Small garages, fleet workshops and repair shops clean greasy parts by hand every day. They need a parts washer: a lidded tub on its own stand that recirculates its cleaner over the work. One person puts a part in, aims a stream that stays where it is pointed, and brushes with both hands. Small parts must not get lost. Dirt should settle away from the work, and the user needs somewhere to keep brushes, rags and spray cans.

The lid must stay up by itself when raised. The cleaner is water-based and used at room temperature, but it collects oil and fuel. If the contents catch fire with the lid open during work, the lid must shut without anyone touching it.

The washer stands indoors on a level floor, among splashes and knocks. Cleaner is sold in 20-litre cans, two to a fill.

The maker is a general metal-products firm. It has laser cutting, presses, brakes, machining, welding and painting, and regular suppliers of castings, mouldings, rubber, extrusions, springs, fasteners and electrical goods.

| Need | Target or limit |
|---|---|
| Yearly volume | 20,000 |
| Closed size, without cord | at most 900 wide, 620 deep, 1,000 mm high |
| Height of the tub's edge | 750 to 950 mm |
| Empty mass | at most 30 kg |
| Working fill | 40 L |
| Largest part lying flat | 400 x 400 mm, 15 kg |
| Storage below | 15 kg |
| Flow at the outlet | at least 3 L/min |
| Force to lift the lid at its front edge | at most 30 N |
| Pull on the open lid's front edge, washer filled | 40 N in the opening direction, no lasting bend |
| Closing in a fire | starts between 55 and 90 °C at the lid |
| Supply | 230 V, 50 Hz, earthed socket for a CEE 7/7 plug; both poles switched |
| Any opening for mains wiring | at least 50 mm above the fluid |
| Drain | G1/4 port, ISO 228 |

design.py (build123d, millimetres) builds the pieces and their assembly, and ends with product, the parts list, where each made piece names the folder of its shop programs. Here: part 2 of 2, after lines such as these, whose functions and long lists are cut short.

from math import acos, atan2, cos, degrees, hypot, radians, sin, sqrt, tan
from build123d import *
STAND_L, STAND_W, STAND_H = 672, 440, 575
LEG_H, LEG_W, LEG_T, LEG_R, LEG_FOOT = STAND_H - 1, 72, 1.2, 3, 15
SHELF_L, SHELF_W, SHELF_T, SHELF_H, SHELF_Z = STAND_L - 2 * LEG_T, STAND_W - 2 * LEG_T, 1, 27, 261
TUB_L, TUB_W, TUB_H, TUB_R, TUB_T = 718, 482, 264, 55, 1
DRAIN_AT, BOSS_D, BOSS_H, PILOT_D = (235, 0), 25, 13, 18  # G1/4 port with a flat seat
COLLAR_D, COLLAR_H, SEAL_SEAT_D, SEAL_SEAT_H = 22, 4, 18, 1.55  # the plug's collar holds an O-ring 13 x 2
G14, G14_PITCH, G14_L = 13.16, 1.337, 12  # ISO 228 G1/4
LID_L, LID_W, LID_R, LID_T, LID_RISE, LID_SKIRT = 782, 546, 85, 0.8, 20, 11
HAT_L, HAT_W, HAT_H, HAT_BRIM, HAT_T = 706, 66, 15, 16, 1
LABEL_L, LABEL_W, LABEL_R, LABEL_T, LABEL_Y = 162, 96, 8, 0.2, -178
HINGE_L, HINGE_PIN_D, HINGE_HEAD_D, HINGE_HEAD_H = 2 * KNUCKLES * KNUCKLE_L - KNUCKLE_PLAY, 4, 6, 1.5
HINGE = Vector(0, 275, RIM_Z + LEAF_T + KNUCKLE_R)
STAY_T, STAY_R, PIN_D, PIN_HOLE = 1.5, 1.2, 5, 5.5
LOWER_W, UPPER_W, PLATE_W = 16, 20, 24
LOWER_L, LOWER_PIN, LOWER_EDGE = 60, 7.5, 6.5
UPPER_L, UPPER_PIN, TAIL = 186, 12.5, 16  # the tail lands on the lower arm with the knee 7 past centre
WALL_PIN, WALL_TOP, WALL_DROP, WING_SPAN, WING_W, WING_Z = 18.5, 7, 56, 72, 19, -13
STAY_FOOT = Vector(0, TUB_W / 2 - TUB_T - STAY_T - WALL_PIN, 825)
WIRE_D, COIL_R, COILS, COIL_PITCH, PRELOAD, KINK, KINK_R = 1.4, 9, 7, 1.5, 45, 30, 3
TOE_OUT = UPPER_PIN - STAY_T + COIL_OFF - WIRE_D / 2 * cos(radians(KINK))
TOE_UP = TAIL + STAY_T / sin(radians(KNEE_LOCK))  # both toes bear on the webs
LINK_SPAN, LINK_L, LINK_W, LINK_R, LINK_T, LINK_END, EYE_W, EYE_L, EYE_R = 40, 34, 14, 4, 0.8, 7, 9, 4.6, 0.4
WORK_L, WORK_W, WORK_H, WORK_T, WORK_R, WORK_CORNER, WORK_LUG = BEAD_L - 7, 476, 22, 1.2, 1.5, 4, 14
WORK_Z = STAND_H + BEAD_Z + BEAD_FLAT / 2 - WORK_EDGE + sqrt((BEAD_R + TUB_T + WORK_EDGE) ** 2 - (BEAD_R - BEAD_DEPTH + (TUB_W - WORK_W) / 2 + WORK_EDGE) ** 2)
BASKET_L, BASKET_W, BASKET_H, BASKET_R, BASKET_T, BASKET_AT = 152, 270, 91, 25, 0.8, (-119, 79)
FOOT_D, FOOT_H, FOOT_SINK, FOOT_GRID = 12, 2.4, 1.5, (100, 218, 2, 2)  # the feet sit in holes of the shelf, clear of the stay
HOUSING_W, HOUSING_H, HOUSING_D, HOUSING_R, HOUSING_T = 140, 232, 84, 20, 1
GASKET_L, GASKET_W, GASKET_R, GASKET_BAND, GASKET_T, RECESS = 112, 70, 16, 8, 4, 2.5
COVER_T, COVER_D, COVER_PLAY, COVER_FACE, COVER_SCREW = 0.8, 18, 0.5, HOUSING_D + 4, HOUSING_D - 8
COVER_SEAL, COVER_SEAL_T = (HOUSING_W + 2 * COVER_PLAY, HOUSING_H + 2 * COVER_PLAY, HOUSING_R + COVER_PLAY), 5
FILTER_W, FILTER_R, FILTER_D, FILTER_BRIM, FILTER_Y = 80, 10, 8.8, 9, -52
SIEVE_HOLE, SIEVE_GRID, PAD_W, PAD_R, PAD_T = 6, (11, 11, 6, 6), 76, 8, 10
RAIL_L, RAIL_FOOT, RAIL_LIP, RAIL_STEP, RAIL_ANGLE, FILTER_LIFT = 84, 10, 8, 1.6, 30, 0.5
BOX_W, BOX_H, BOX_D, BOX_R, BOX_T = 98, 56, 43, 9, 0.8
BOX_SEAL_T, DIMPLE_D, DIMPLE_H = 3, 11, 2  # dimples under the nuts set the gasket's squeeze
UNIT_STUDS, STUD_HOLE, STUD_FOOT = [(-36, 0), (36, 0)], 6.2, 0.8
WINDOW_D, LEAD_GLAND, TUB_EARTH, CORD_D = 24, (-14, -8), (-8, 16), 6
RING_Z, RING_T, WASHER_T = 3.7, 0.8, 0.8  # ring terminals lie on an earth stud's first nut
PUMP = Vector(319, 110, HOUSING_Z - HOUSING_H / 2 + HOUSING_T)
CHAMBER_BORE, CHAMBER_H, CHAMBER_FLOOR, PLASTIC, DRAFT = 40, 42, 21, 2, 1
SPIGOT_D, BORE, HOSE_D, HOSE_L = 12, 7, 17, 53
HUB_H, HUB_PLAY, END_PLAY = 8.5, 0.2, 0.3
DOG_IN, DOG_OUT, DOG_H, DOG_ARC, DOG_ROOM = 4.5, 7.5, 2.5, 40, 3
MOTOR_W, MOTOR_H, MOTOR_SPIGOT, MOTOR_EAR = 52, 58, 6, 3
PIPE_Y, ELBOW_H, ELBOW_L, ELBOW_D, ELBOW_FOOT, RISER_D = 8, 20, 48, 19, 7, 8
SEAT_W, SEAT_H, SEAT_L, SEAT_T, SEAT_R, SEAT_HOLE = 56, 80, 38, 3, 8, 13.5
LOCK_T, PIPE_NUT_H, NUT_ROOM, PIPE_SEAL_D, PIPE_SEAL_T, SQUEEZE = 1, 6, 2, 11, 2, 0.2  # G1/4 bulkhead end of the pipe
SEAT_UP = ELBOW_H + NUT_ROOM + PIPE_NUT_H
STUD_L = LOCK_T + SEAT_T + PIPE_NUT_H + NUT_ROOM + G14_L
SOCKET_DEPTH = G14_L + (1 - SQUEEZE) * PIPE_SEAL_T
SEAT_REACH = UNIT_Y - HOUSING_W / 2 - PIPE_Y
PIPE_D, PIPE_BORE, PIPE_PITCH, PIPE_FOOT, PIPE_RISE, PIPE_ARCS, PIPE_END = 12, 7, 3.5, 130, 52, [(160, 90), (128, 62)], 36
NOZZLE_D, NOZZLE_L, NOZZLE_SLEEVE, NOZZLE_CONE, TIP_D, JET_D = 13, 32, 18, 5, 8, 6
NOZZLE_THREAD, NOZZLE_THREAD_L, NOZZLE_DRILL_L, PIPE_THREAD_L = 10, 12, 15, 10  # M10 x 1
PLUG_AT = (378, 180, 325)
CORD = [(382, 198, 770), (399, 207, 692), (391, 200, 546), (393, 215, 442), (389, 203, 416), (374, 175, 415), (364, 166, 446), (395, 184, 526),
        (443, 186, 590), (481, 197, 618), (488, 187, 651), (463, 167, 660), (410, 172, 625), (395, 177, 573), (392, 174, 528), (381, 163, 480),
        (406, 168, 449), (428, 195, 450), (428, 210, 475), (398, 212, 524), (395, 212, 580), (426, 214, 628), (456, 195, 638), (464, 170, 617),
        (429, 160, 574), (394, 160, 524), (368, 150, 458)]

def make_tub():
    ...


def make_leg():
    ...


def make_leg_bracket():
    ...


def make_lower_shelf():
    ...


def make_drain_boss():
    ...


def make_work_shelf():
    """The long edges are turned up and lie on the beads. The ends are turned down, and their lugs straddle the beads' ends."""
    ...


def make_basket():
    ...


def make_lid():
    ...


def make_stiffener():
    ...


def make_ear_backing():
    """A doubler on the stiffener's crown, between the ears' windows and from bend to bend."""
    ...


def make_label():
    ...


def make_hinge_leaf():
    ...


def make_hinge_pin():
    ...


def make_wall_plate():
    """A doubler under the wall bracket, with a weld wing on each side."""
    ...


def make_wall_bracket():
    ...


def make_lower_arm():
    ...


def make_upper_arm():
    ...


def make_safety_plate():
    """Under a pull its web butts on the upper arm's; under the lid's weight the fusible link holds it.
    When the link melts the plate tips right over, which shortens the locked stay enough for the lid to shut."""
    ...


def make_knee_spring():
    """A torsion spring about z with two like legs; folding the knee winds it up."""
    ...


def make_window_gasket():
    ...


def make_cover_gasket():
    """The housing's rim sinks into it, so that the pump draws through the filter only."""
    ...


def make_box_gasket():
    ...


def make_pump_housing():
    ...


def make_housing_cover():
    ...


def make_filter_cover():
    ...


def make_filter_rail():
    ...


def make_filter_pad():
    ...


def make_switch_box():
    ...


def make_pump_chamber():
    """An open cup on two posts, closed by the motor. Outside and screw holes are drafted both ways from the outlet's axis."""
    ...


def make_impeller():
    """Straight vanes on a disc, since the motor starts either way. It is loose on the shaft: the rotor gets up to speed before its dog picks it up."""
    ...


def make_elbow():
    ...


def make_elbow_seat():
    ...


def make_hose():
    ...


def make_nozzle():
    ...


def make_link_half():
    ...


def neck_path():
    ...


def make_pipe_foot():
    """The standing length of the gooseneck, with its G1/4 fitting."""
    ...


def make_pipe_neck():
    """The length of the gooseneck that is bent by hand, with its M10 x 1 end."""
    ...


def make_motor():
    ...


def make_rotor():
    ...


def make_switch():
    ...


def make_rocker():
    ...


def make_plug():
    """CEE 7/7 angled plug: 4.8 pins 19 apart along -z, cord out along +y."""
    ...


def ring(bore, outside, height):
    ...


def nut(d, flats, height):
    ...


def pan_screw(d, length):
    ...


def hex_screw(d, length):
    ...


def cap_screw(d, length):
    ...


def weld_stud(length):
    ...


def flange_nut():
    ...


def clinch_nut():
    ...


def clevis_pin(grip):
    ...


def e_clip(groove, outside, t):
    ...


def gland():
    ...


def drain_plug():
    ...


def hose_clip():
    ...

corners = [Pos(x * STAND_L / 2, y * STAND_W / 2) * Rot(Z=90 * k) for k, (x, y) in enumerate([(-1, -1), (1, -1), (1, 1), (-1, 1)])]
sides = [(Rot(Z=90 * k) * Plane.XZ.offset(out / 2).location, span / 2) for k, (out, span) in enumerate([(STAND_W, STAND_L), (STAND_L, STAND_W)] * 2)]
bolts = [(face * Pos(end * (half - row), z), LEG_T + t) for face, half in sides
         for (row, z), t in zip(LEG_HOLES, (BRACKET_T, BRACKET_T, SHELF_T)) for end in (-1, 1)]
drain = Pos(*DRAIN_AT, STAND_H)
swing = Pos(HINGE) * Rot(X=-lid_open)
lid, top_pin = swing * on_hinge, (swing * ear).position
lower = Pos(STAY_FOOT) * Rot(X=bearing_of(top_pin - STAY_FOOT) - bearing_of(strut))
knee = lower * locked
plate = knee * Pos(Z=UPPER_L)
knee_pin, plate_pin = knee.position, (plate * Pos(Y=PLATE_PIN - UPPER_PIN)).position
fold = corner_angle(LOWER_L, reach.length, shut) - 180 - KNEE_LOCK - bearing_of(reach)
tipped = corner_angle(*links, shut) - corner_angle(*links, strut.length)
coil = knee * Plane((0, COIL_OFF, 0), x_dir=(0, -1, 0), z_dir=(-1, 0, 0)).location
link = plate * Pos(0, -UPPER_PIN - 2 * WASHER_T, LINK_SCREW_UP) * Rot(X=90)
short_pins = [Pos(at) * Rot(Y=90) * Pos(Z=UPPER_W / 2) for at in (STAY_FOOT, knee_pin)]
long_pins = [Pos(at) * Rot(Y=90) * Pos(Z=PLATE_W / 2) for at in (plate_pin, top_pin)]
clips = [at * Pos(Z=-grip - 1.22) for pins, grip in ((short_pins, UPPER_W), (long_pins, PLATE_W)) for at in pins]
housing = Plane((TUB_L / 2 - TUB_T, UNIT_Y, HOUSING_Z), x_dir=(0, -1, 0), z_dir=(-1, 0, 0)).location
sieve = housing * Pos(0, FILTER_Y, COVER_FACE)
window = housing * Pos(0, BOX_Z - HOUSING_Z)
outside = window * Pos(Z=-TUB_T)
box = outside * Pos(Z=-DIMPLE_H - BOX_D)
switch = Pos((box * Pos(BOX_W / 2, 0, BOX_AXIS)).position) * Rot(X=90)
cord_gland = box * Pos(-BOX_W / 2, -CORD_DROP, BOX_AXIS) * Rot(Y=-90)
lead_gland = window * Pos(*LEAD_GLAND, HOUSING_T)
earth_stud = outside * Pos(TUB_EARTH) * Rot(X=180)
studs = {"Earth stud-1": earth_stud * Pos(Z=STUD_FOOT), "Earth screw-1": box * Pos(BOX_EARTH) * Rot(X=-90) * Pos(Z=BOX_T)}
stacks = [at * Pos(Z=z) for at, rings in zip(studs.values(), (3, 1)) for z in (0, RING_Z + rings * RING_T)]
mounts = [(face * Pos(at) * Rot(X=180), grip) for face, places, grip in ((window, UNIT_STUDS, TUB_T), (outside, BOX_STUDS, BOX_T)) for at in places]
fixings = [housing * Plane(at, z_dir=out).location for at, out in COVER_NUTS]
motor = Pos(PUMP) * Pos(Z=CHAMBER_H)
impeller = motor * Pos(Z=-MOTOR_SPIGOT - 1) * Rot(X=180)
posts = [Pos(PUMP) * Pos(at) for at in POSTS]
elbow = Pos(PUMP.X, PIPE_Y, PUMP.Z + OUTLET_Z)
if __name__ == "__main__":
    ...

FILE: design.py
    hose = elbow * Pos(Y=SEAT_REACH + HOUSING_T + HOSE_L / 2) * Rot(X=90)  # its end shuts the housing's outlet hole
    pipe = elbow * Pos(Z=SEAT_UP + SEAT_T + LOCK_T)
    neck = pipe * Pos(Z=PIPE_FOOT)
    tip = Plane(neck_path() @ 1, z_dir=neck_path() % 1).location
    nozzle = neck * tip
    plug = Plane(PLUG_AT, x_dir=(0, 1, 0), z_dir=(1, 0, 0)).location * Rot(X=-18)

    leg, leg_bracket, leaf, link_half, rail = make_leg(), make_leg_bracket(), make_hinge_leaf(), make_link_half(), make_filter_rail()
    m6_screw, m6_washer, m6_nut = pan_screw(6, 12), ring(6.4, 12, 0.5), nut(6, 10, 5.2)
    m4_washer, m4_nut, star_washer = ring(4.3, 9, WASHER_T), nut(4, 7, 3.2), ring(4.3, 8, 0.5)

    # Seals, hose and filter pad are drawn free, reaching into what squeezes them
    assembly = Compound(children=[
        Pos(Z=STAND_H) * make_tub(),  # Tub-1
        *[at * Pos(LEG_T, LEG_T, STAND_H) * Rot(Z=90) * Rot(X=180) * leg_bracket for at in corners],  # Leg bracket
        *[at * leg for at in corners],  # Leg
        Pos(Z=SHELF_Z) * Rot(X=180) * make_lower_shelf(),  # Lower shelf-1
        *[at * m6_screw for at, grip in bolts],  # Stand screw
        *[at * Pos(Z=-grip - 0.5) * m6_washer for at, grip in bolts],  # Spring washer
        *[at * Pos(Z=-grip - 5.7) * m6_nut for at, grip in bolts],  # Stand nut
        drain * make_drain_boss(),  # Drain boss-1
        drain * Pos(Z=-SEAL_SEAT_H / 2 - BOSS_H) * Torus(7.5, 1),  # Drain O-ring-1
        drain * Pos(Z=-BOSS_H) * drain_plug(),  # Drain plug-1
        Pos(Z=WORK_Z) * make_work_shelf(),  # Work shelf-1
        Pos(*BASKET_AT, WORK_Z + WORK_T + FOOT_H - FOOT_SINK) * make_basket(),  # Basket-1
        lid * make_lid(),  # Lid-1
        lid * Pos(Z=LID_RISE - HAT_H) * make_stiffener(),  # Stiffener-1
        lid * Pos(Z=LID_RISE - HAT_H + HAT_T) * make_ear_backing(),  # Ear backing-1
        lid * Pos(0, LABEL_Y, LID_RISE - LABEL_T) * make_label(),  # Label-1
        Pos(HINGE) * leaf,  # Hinge leaf-1
        swing * Rot(Y=180) * leaf,  # Hinge leaf-2
        Pos(HINGE) * Pos(X=-HINGE_L / 2) * Rot(Y=90) * make_hinge_pin(),  # Hinge pin-1
        Pos(STAY_FOOT) * Pos(Y=WALL_PIN + STAY_T) * Rot(X=90) * make_wall_plate(),  # Wall plate-1
        Pos(STAY_FOOT) * Rot(Z=180) * Pos(Y=-WALL_PIN) * make_wall_bracket(),  # Wall bracket-1
        lower * Pos(Y=-LOWER_PIN) * make_lower_arm(),  # Lower arm-1
        knee * Pos(Y=-UPPER_PIN) * make_upper_arm(),  # Upper arm-1
        coil * make_knee_spring(),  # Knee spring-1
        plate * Pos(Y=-UPPER_PIN) * make_safety_plate(),  # Safety plate-1
        link * link_half,  # Fusible link half-1
        link * Pos(Y=-LINK_SPAN) * Rot(X=180) * link_half,  # Fusible link hook half-1
        link * Pos(Z=LINK_T) * pan_screw(4, 10),  # Link screw-1
        *[link * Pos(Z=-k * WASHER_T) * m4_washer for k in (2, 1)],  # Plain washer
        link * Pos(Z=-2 * WASHER_T - STAY_T) * Rot(X=180) * nut(4, 7, 5),  # Link nut-1
        *[at * clevis_pin(UPPER_W) for at in short_pins],  # Short pin
        *[at * clevis_pin(PLATE_W) for at in long_pins],  # Long pin
        *[at * e_clip(4, 9, 0.7) for at in clips],  # Pin clip
        housing * make_pump_housing(),  # Pump housing-1
        window * Pos(Z=(RECESS - GASKET_T) / 2) * make_window_gasket(),  # Window gasket-1
        *[at * weld_stud(8) for at, grip in mounts],  # Weld stud
        *[at * Pos(Z=grip) * flange_nut() for at, grip in mounts],  # Flange nut
        *[at * Pos(Z=-HOUSING_T) * Rot(X=180) * clinch_nut() for at in fixings + posts],  # Clinch nut
        *[at * Pos(Z=COVER_PLAY + COVER_T + 0.5) * hex_screw(4, 8) for at in fixings],  # Housing screw
        housing * Pos(Z=COVER_FACE) * Rot(Y=180) * make_housing_cover(),  # Housing cover-1
        housing * Pos(Z=COVER_FACE - COVER_T - COVER_SEAL_T) * make_cover_gasket(),  # Cover gasket-1
        *[sieve * Rot(Z=turn) * Pos(Y=-FILTER_W / 2 - FILTER_BRIM - gap) * rail for turn, gap in ((0, 2.3), (90, 3.4), (-90, 3.4))],  # Filter rail
        sieve * Pos(Z=(FILTER_LIFT + FILTER_D - COVER_T - PAD_T) / 2) * make_filter_pad(),  # Filter pad-1
        sieve * Pos(Z=FILTER_LIFT + FILTER_D) * Rot(Y=180) * make_filter_cover(),  # Filter cover-1
        Pos(PUMP) * make_pump_chamber(),  # Pump chamber-1
        motor * make_motor(),  # Motor-1
        motor * make_rotor(),  # Motor rotor-1
        impeller * make_impeller(),  # Impeller-1
        impeller * Pos(Z=HUB_H + END_PLAY) * e_clip(3.2, 7, 0.6),  # Impeller clip-1
        motor * Pos(Z=-3.4) * Torus(19, 1),  # Chamber O-ring-1
        *[at * Pos(Z=CHAMBER_H + MOTOR_EAR) * m4_washer for at in posts],  # Plain washer
        *[at * Pos(Z=CHAMBER_H + MOTOR_EAR + WASHER_T) * cap_screw(4, 50) for at in posts],  # Pump screw
        hose * make_hose(),  # Hose-1
        *[hose * Pos(Z=z) * hose_clip() for z in (-16, 16)],  # Hose clip
        elbow * make_elbow(),  # Elbow-1
        elbow * Pos(0, SEAT_REACH, SEAT_UP) * make_elbow_seat(),  # Elbow seat-1
        elbow * Pos(Z=ELBOW_H - SOCKET_DEPTH) * ring(RISER_D, PIPE_SEAL_D, PIPE_SEAL_T),  # Pipe gasket-1
        elbow * Pos(Z=SEAT_UP - PIPE_NUT_H) * nut(G14, 19, PIPE_NUT_H),  # Pipe nut-1
        pipe * Pos(Z=-LOCK_T) * ring(15, 24, LOCK_T),  # Pipe lock washer-1
        pipe * make_pipe_foot(),  # Gooseneck foot-1
        neck * make_pipe_neck(),  # Gooseneck-1
        nozzle * make_nozzle(),  # Nozzle-1
        box * make_switch_box(),  # Switch box-1
        outside * Pos(Z=-(DIMPLE_H + BOX_SEAL_T) / 2) * make_box_gasket(),  # Box gasket-1
        switch * make_switch(),  # Switch-1
        switch * make_rocker(),  # Lamp rocker-1
        *[at * gland() for at in (cord_gland, lead_gland)],  # Gland
        *[at * Pos(Z=-t - 3) * nut(12, 15, 3) for at, t in ((cord_gland, BOX_T), (lead_gland, HOUSING_T))],  # Gland nut
        earth_stud * weld_stud(12),  # Earth stud-1
        studs["Earth screw-1"] * Pos(Z=-BOX_T) * Rot(X=180) * pan_screw(4, 10),  # Earth screw-1
        *[at * star_washer for at in stacks],  # Star washer
        *[at * Pos(Z=COVER_PLAY + COVER_T) * star_washer for at in fixings],  # Star washer
        *[at * Pos(Z=0.5) * m4_nut for at in stacks],  # Earth nut
        plug * make_plug(),  # Plug-1
    ])

    def copies(name, *numbers):
        return [f"{name}-{n}" for n in numbers]

    def made(name, material="steel DC01", finish="#0a10d8 paint", **more):
        return {name: {"folder": name.lower().replace(" ", "_"), "material": material, "finish": finish, **more}}

    def thread(male, d, pitch, z0, z1, x=0, y=0):
        return {"male": male, "d": d, "pitch": pitch, "from": [x, y, z0], "to": [x, y, z1]}

    def put(names, way, travel):
        return {"put": [names] if isinstance(names, str) else names, "from": way, "travel": travel}

    def group(name, first, *steps):
        return {"group": name, "steps": [{"put": [first] if isinstance(first, str) else first}, *steps]}

    def point(frame, x=0, y=0, z=0):
        return (frame * Pos(x, y, z)).position

    def way(frame, x=0, y=0, z=0):
        return point(frame, x, y, z) - frame.position

    def earth_ring(stud, place, out):
        return {"on": stud, "by": "ring M4", "at": point(studs[stud], z=RING_Z + place * RING_T), "out": out, "row": way(studs[stud], z=1)}

    def tails(gland_at, blade_z, place, ring_out):
        """Where a cable's jacket ends in the switch box, and the terminals of its three cores."""
        return {"jacket": {"by": "strip", "at": point(gland_at, z=-9), "along": way(gland_at, z=-1)},
                **{name: {"on": "Switch-1", "by": "spade 6.3", "at": point(switch, x, blade_z, -24), "out": Y} for name, x in (("live", -5.5), ("neutral", 5.5))},
                "earth": earth_ring("Earth stud-1", place, ring_out)}

    def cores(live, neutral):
        return [(live, "live", "brown", 0.2), (neutral, "neutral", "blue", 0.2), ("PE", "earth", "green-yellow", 0)]

    def wiring(source, nets):
        return {"cables": [{"kind": "3x0.75 cable", "d": CORD_D, "from": source, "to": "jacket",
                            "cores": [[net, str(k), str(k), colour, amps] for k, (net, end, colour, amps) in enumerate(nets, 1)]}],
                "wires": [[net, f"jacket.{k}", f"{end}.1", f"0.75 mm2 {colour}", amps] for k, (net, end, colour, amps) in enumerate(nets, 1)]}

    X, Y, Z = Vector(1, 0, 0), Vector(0, 1, 0), Vector(0, 0, 1)
    A2 = {"material": "stainless steel 304", "finish": "stainless steel"}
    MOTOR = "submersible wet-rotor synchronous motor 230 V 50 Hz 25 W 3000 rpm, potted, with thermal fuse, lead, driving dog and two screw ears"
    GOOSENECK = {"bought": "stay-put friction gooseneck pipe 12 x 630, lined, G1/4 and M10x1 ends", "finish": "chrome", "material": "stainless steel 304"}
    LINK = {"bought": "fusible link 72 C, 40 between eyes, for 15 to 180 N", "material": "brass C260", "finish": "tin"}
    halves = ["Fusible link hook half-1", "Fusible link half-1"]
    SWITCH = "two-pole rocker switch 22 x 30, 250 V 16 A, splash-proof, with red neon lamp"

    product = {
        "name": "Parts washer on a stand",
        "yearly": 20000,
        "pieces": {
            **made("Tub"), **made("Leg bracket"), **made("Leg"), **made("Lower shelf"), **made("Work shelf"), **made("Basket"),
            **made("Drain boss", "mild steel S235", threads=[thread(False, G14, G14_PITCH, -BOSS_H, TUB_T)]),
            **made("Lid"), **made("Stiffener"), **made("Ear backing", "mild steel S235"), **made("Label", "PET", "#e0d810 plastic"), **made("Hinge leaf"),
            **made("Hinge pin", "stainless steel 304", "stainless steel", set=True),
            **made("Wall plate"), **made("Wall bracket"), **made("Lower arm"), **made("Upper arm"),
            **made("Safety plate", finish="zinc steel"), **made("Knee spring", "stainless spring steel 301", "stainless steel"),
            **made("Pump housing"), **made("Housing cover"), **made("Filter rail"), **made("Filter cover"),
            **made("Filter pad", "foam", "white foam"),  # open-cell filter foam, 30 pores an inch
            # The gaskets are self-adhesive closed-cell nitrile foam
            **made("Window gasket", "foam", "black foam"), **made("Cover gasket", "foam", "black foam"), **made("Box gasket", "foam", "black foam"),
            **made("Pump chamber", "PP-GF30", "black plastic"), **made("Impeller", "acetal (POM)", "white plastic"),
            **made("Elbow", "PP-GF30", "black plastic", threads=[thread(False, G14, G14_PITCH, ELBOW_H, ELBOW_H - SOCKET_DEPTH)]),
            **made("Hose", "rubber NBR", "black rubber"), **made("Elbow seat"), **made("Switch box"),
            **made("Nozzle", "brass C360", "chrome", threads=[thread(False, NOZZLE_THREAD, 1, 0, NOZZLE_THREAD_L)]),  # fitted with thread sealant
            "Gooseneck foot": {**GOOSENECK, "grams": 80, "threads": [thread(True, G14, G14_PITCH, 0, -STUD_L)]},
            "Gooseneck": {**GOOSENECK, "grams": 150, "threads": [{"male": True, "d": NOZZLE_THREAD, "pitch": 1, "from": point(tip), "to": point(tip, z=PIPE_THREAD_L)}]},
            "Motor": {"bought": MOTOR, "finish": "black plastic", "grams": 420},
            "Motor rotor": {"bought": MOTOR, "finish": "dark grey plastic", "grams": 35},
            "Switch": {"bought": SWITCH, "finish": "black plastic", "material": "PA6", "grams": 12},
            "Lamp rocker": {"bought": SWITCH, "finish": "#e01020 plastic", "material": "PC", "grams": 3},
            "Plug": {"bought": "CEE 7/7 angled mains plug 250 V 16 A, moulded on its cord", "finish": "black plastic", "material": "PVC", "grams": 45},
            "Fusible link half": LINK, "Fusible link hook half": LINK,
            "Drain plug": {"bought": "hexagon collar plug G1/4 with O-ring recess", "finish": "zinc steel", "threads": [thread(True, G14, G14_PITCH, 0, G14_L)]},
            "Drain O-ring": {"bought": "ORING 13x2", "material": "rubber NBR"},
            "Chamber O-ring": {"bought": "ORING 36x2", "material": "rubber NBR"},
            "Pipe gasket": {"bought": "flat sealing washer 8 x 11 x 2", "material": "rubber NBR", "finish": "black rubber"},
            "Pipe lock washer": {"bought": "serrated lock washer DIN 6798 J15", **A2},
            "Pipe nut": {"bought": "bulkhead lock nut G1/4, 19 across flats", **A2, "threads": [thread(False, G14, G14_PITCH, 0, PIPE_NUT_H)]},
            "Hose clip": {"bought": "single-ear hose clip 15.3 to 18.5", **A2},
            "Stand screw": {"bought": "ISO7045 M6x12"}, "Spring washer": {"bought": "DIN137 M6"}, "Stand nut": {"bought": "ISO4032 M6"},
            "Link screw": {"bought": "ISO7045 M4x10", **A2}, "Link nut": {"bought": "ISO10511 M4", **A2}, "Plain washer": {"bought": "ISO7089 M4", **A2},
            "Short pin": {"bought": "grooved clevis pin 5 x 24", "finish": "zinc steel"},
            "Long pin": {"bought": "grooved clevis pin 5 x 28", "finish": "zinc steel"},
            "Pin clip": {"bought": "DIN6799 4", **A2}, "Impeller clip": {"bought": "DIN6799 3.2", **A2},
            "Clinch nut": {"bought": "CLINCH M4", **A2}, "Housing screw": {"bought": "ISO4017 M4x8", **A2}, "Pump screw": {"bought": "ISO4762 M4x50", **A2},
            **{name: {"bought": f"weld stud ISO 13918 PT M4x{length}", **A2, "threads": [thread(True, 4, 0.7, STUD_FOOT, length)]}
               for name, length in (("Weld stud", 8), ("Earth stud", 12))},
            "Flange nut": {"bought": "serrated flange lock nut M4", **A2, "threads": [thread(False, 4, 0.7, 0, 4.5)]},
            "Gland": {"bought": "GLAND M12"},
            "Gland nut": {"bought": "gland lock nut M12x1.5", "finish": "black plastic", "material": "PA6", "threads": [thread(False, 12, 1.5, 0, 3)]},
            "Earth screw": {"bought": "ISO7045 M4x10", **A2}, "Earth nut": {"bought": "ISO4032 M4", **A2},
            "Star washer": {"bought": "serrated lock washer DIN 6798 A4.3", **A2},
        },
        "bodies": {
            "frame": ["Tub-1"],
            "lid": ["Lid-1", "Stiffener-1", "Ear backing-1", "Label-1", "Hinge leaf-2"],
            "lower arm": ["Lower arm-1"],
            # All four pins of the stay turn freely
            "upper arm": ["Upper arm-1", "Knee spring-1", "Fusible link hook half-1", "Short pin-2", "Long pin-1", *copies("Pin clip", 2, 3)],
            "safety plate": ["Safety plate-1", "Fusible link half-1", "Link screw-1", *copies("Plain washer", 1, 2), "Link nut-1", "Long pin-2", "Pin clip-4"],
            "nozzle": ["Gooseneck-1", "Nozzle-1"],
            "filter": ["Filter cover-1", "Filter pad-1"],
            "rotor": ["Motor rotor-1", "Impeller clip-1"],
            "impeller": ["Impeller-1"],
            "rocker": ["Lamp rocker-1"],
        },
        "joins": [
            *[[name, "Tub-1", "weld"] for name in (*copies("Leg bracket", 1, 2, 3, 4), "Wall plate-1", "Hinge leaf-1")],  # spot welds
            ["Drain boss-1", "Tub-1", "weld"],  # welded tight all round
            *[[name, "Lid-1", "weld"] for name in ("Stiffener-1", "Hinge leaf-2")],  # spot welds
            *[[name, "Housing cover-1", "weld"] for name in copies("Filter rail", 1, 2, 3)],  # spot welds
            ["Wall bracket-1", "Wall plate-1", "weld"], ["Ear backing-1", "Stiffener-1", "weld"], ["Elbow seat-1", "Pump housing-1", "weld"],  # spot welds
            # Stud welds: no fastener pierces a wet wall
            *[[name, "Pump housing-1", "weld"] for name in copies("Weld stud", 1, 2)],
            *[["Tub-1", name, "weld"] for name in (*copies("Weld stud", 3, 4), "Earth stud-1")],
            ["Label-1", "Lid-1", "glue"],
            ["Hinge pin-1", "Hinge leaf-1", "stake"],
            ["Fusible link hook half-1", "Upper arm-1", "linked"],  # its eye hangs on the hook
            *[[name, "Pump housing-1", "press"] for name in copies("Clinch nut", 1, 2, 3, 4)],
            ["Window gasket-1", "Pump housing-1", "glue"], ["Cover gasket-1", "Housing cover-1", "glue"], ["Box gasket-1", "Switch box-1", "glue"],
            ["Hose clip-1", "Hose-1", "clamp"], ["Hose clip-2", "Hose-1", "clamp"],
            ["Hose-1", "Pump chamber-1", "clamp"], ["Hose-1", "Elbow-1", "clamp"],
            ["Switch-1", "Switch box-1", "snap"],
            ["Work shelf-1", "Tub-1", "rests"], ["Basket-1", "Work shelf-1", "rests"],
        ],
        "joints": [
            # Lower arm and lid follow the knee, through about 150 and 62 degrees
            {"name": "stay", "type": "hinge", "on": "frame", "moves": "lower arm", "at": STAY_FOOT, "axis": X},
            {"name": "lid", "type": "hinge", "on": "frame", "moves": "lid", "at": HINGE, "axis": X},
            {"name": "knee", "type": "hinge", "on": "lower arm", "moves": "upper arm", "at": knee_pin, "axis": X, "range": [fold, 0], "after": {"pipe": 90, "fire release": 0}},
            # The link's solder holds this joint until it melts
            {"name": "fire release", "type": "hinge", "on": "upper arm", "moves": "safety plate", "at": plate_pin, "axis": X, "range": [tipped, 0],
             "after": {"pipe": 90, "knee": 0}, "holds_by": halves},
            # The gooseneck is one pipe that bends any way along its length and stays by friction
            {"name": "pipe", "type": "hinge", "on": "frame", "moves": "nozzle", "at": neck.position, "axis": X, "range": [0, 90], "holds_by": ["Gooseneck foot-1", "Gooseneck-1"]},
            {"name": "filter", "type": "slide", "on": "frame", "moves": "filter", "at": sieve.position, "axis": Z, "range": [0, 105], "comes_out": True},
            {"name": "pump", "type": "hinge", "on": "frame", "moves": "rotor", "at": motor.position, "axis": Z},
            {"name": "starting play", "type": "hinge", "on": "rotor", "moves": "impeller", "at": impeller.position, "axis": Z, "range": [0, 360 - 2 * DOG_ARC]},
            {"name": "switch", "type": "hinge", "on": "frame", "moves": "rocker", "at": switch.position, "axis": X, "range": [0, 18], "holds_by": ["Switch-1", "Lamp rocker-1"]},
        ],
        "loops": [{"between": ["safety plate", "lid"], "at": top_pin, "axis": X}],
        "stops": [{"joint": "knee", "at": 0, "between": ["Upper arm-1", "Lower arm-1"]},
                  {"joint": "knee", "at": fold, "between": ["Lid-1", "Tub-1"]},
                  {"joint": "fire release", "at": 0, "between": ["Safety plate-1", "Upper arm-1"]},
                  {"joint": "fire release", "at": tipped, "between": ["Lid-1", "Tub-1"]},
                  *[{"joint": "starting play", "at": at, "between": ["Impeller-1", "Motor rotor-1"]} for at in (0, 360 - 2 * DOG_ARC)]],
        "springs": [{"copy": "Knee spring-1", "from": ["lower arm", point(coil, TOE_OUT, -TOE_UP, -COILS * COIL_PITCH / 2)],
                     "to": ["upper arm", point(coil, TOE_OUT, TOE_UP, COILS * COIL_PITCH / 2)]}],
        "order": [
            {"put": ["Tub-1"]},
            put([*copies("Leg bracket", 1, 2, 3, 4), "Drain boss-1"], -Z, 30),
            group("stay foot", "Wall plate-1", put("Wall bracket-1", -Y, 40)),
            put("@stay foot", -Y, 40),
            put([*copies("Weld stud", 3, 4), "Earth stud-1"], X, 40),
            put("Hinge leaf-1", Z, 30),
            group("stiffener", "Stiffener-1", put("Ear backing-1", way(lid, z=1), 30)),
            group("lid", "Lid-1", put("@stiffener", way(lid, z=-1), 50), put("Hinge leaf-2", way(lid, z=-1), 50)),
            put("@lid", way(lid, y=-1), 40),  # tub and lid are coated before they are joined
            put("Hinge pin-1", X, 700),
            put("Label-1", way(lid, z=-1), 40),
            group("stay", "Upper arm-1", put("Lower arm-1", way(knee, y=1), 40), put("Knee spring-1", way(knee, y=1), 40), put("Safety plate-1", way(knee, z=1), 40),
                  put(["Short pin-2", "Long pin-1"], X, 30), put(copies("Pin clip", 2, 3), Z, 12), *[put(name, way(link, z=1), 15) for name in copies("Plain washer", 1, 2)],
                  put(halves, way(link, y=-0.17, z=1), 15), put("Link screw-1", way(link, z=1), 15), put("Link nut-1", way(link, z=-1), 40)),
            {"put": ["@stay"], "path": [-Y * 300, Z * 100]},
            {"put": ["Short pin-1", "Long pin-2"], "path": [X * 30, -Y * 300, Z * 100]},
            put(copies("Pin clip", 1, 4), Z, 10),
            put(copies("Leg", 1, 2), -Y, 40), put("Lower shelf-1", Y, 100), put(copies("Leg", 3, 4), Y, 40),
            *[{"put": copies(name, *range(6 * k + 1, 6 * k + 7)), "path": [way(face, z=90 * out), -Z * 30, way(face, x=2 * half + 30)]}
              for k, (face, half) in enumerate(sides) for name, out in (("Stand screw", 1), ("Spring washer", -1), ("Stand nut", -1))],
            group("pump", ["Motor-1", "Motor rotor-1"], put(["Impeller-1", "Chamber O-ring-1"], -Z, 30), put("Impeller clip-1", -X, 30), put("Pump chamber-1", -Z, 40),
                  put("Hose-1", -Y, 30), put(copies("Hose clip", 1, 2), -Y, 60)),  # the clips are pinched once the elbow is in
            group("housing", "Pump housing-1", put("Elbow seat-1", -Y, 50), put(copies("Weld stud", 1, 2), X, 20),
                  *[put(copies("Clinch nut", k + 1), way(at, z=-1), 10) for k, at in enumerate(fixings + posts)]),  # coated as one
            group("elbow", "Elbow-1", put("Pipe gasket-1", Z, 30)),
            group("pump unit", "@housing", put("Gland-2", -X, 100), put("Gland nut-2", X, 20), put("@pump", -X, 100),
                  *[{"put": names, "path": [Z * 110, -X * 100]} for names in (copies("Plain washer", 3, 4), copies("Pump screw", 1, 2))],
                  put("Window gasket-1", X, 20), put("@elbow", -Y, 60)),
            group("cover", "Housing cover-1", put(copies("Filter rail", 1, 2, 3), -X, 10), put("Cover gasket-1", X, 30)),
            group("closed unit", "@pump unit", put("@cover", -X, 30),
                  put("Star washer-5", -Y, 20), put("Housing screw-1", -Y, 20), put("Star washer-6", Y, 20), put("Housing screw-2", Y, 20)),
            {"put": ["@closed unit"], "path": [[-30, 0, 0], [0, -200, 0], [0, 0, 270]]},
            put(copies("Flange nut", 1, 2), X, 40), put("Star washer-1", X, 40), put("Earth nut-1", X, 40),
            group("switch box", "Switch box-1", put("Gland-1", Y, 20), put("Gland nut-1", -Y, 15), put(["Switch-1", "Lamp rocker-1"], -Y, 40),
                  put("Earth screw-1", -Z, 20), put("Star washer-3", Z, 12), put("Earth nut-3", Z, 12), put("Box gasket-1", -X, 20)),
            put("Plug-1", X, 60),
            put("Star washer-2", X, 40), put("Earth nut-2", X, 40),
            group("wired box", "@switch box", put("Star washer-4", Z, 12), put("Earth nut-4", Z, 12)),
            put("@wired box", X, 60),
            put(copies("Flange nut", 3, 4), X, 60),
            put(["Pipe nut-1", "Pipe lock washer-1"], -Y, 40),
            # The pipe is screwed through its nut onto the gasket while it is straight; then the nut is run up against the seat, and the pipe is bent
            {"put": ["Gooseneck foot-1", "Gooseneck-1"], "path": [Z * 220, -Y * 300]},
            put("Nozzle-1", way(nozzle, z=1), 15),
            group("filter", "Filter cover-1", put("Filter pad-1", X, 20)),
            {"put": ["@filter"], "path": [Z * 240, -X * 100, -Y * 450]},
            put("Drain O-ring-1", -Z, 20), put("Drain plug-1", -Z, 20),
            {**put("Work shelf-1", way(Rot(X=-20), y=-1), TUB_W + 60), "turn": {"at": [0, WORK_W / 2, WORK_Z + WORK_H], "axis": X, "angle": -20}},
            {"put": ["Basket-1"], "path": [Z * 140, -Y * 450]},
        ],
        "harnesses": [
            {"name": "Mains cord", "after": "Plug-1",
             "ends": {"plug": {"on": "Plug-1", "by": "mould", "at": point(plug, 0, 50, 9), "out": way(plug, y=1)}, **tails(cord_gland, 7, 0, Y)},
             "holds": {"grip": {"by": "Gland-1", "at": point(cord_gland, z=12), "along": Y}},
             "runs": [["jacket", 21, "grip"], {"via": ["grip", 0, *CORD, "plug"], "dressed": True},
                      ["jacket", 55, "live"], ["jacket", 55, "neutral"], ["jacket", 120, point(box, -10, 8, 12), point(box, -36, 18, 18), "earth"]],
             **wiring("plug", cores("L", "N"))},
            {"name": "Pump lead", "after": "@pump",
             "ends": {"motor": {"on": "Motor-1", "by": "lead", "at": point(motor, -16, -6, MOTOR_H), "out": Z}, **tails(lead_gland, -7, 1, way(Rot(X=45), y=-1))},
             "holds": {"grip": {"by": "Gland-2", "at": point(lead_gland, z=12), "along": X}},
             # The tails are long enough to plug on with the box held 70 off the wall
             "runs": [["motor", 150, "grip", 21, "jacket"], ["jacket", 110, "live"], ["jacket", 110, "neutral"], ["jacket", 115, "earth"]],
             **wiring("motor", cores("L switched", "N switched"))},
            {"name": "Box to tub", "after": "Plug-1", "ends": {"a": earth_ring("Earth screw-1", 0, -Y), "b": earth_ring("Earth stud-1", 2, -Y)},
             "runs": [["a", 110, "b"]], "wires": [["PE", "a.1", "b.1", "0.75 mm2 green-yellow"]]},
        ],
        "carries": [{"on": ["Work shelf-1"], "newtons": 200}, {"on": ["Lower shelf-1"], "newtons": 200}],
        "fills": [{"in": "Tub-1", "of": "water", "litres": 40}],  # water-based cleaner
        "show": [{"move": {"switch": 18}, "seconds": 0.4}, {"light": True, "seconds": 0.3},
                 {"move": {"pump": 1440, "pipe": 30}, "seconds": 1.2, "steady": True},
                 {"move": {"switch": 0}, "light": False, "seconds": 0.4}, {"move": {"pipe": 90}, "seconds": 0.6},
                 {"move": {"knee": fold, "fire release": 0}, "seconds": 1.5}, {"move": {"knee": 0, "fire release": 0}, "seconds": 1.5}, {"move": {"pipe": 0}, "seconds": 0.6}],
        "spec": {"volts": 230, "watts": 25, "rpm": 3000, "size": [780, 540, None],
                 "mates": [["Drain boss-1", "G1/4 port"]],
                 "flows": [{"of": "water", "bar": 0.15, "in": PUMP + Z * (CHAMBER_FLOOR + 1), "out": point(nozzle, z=NOZZLE_L - 2), "bore": 5}]},
    }
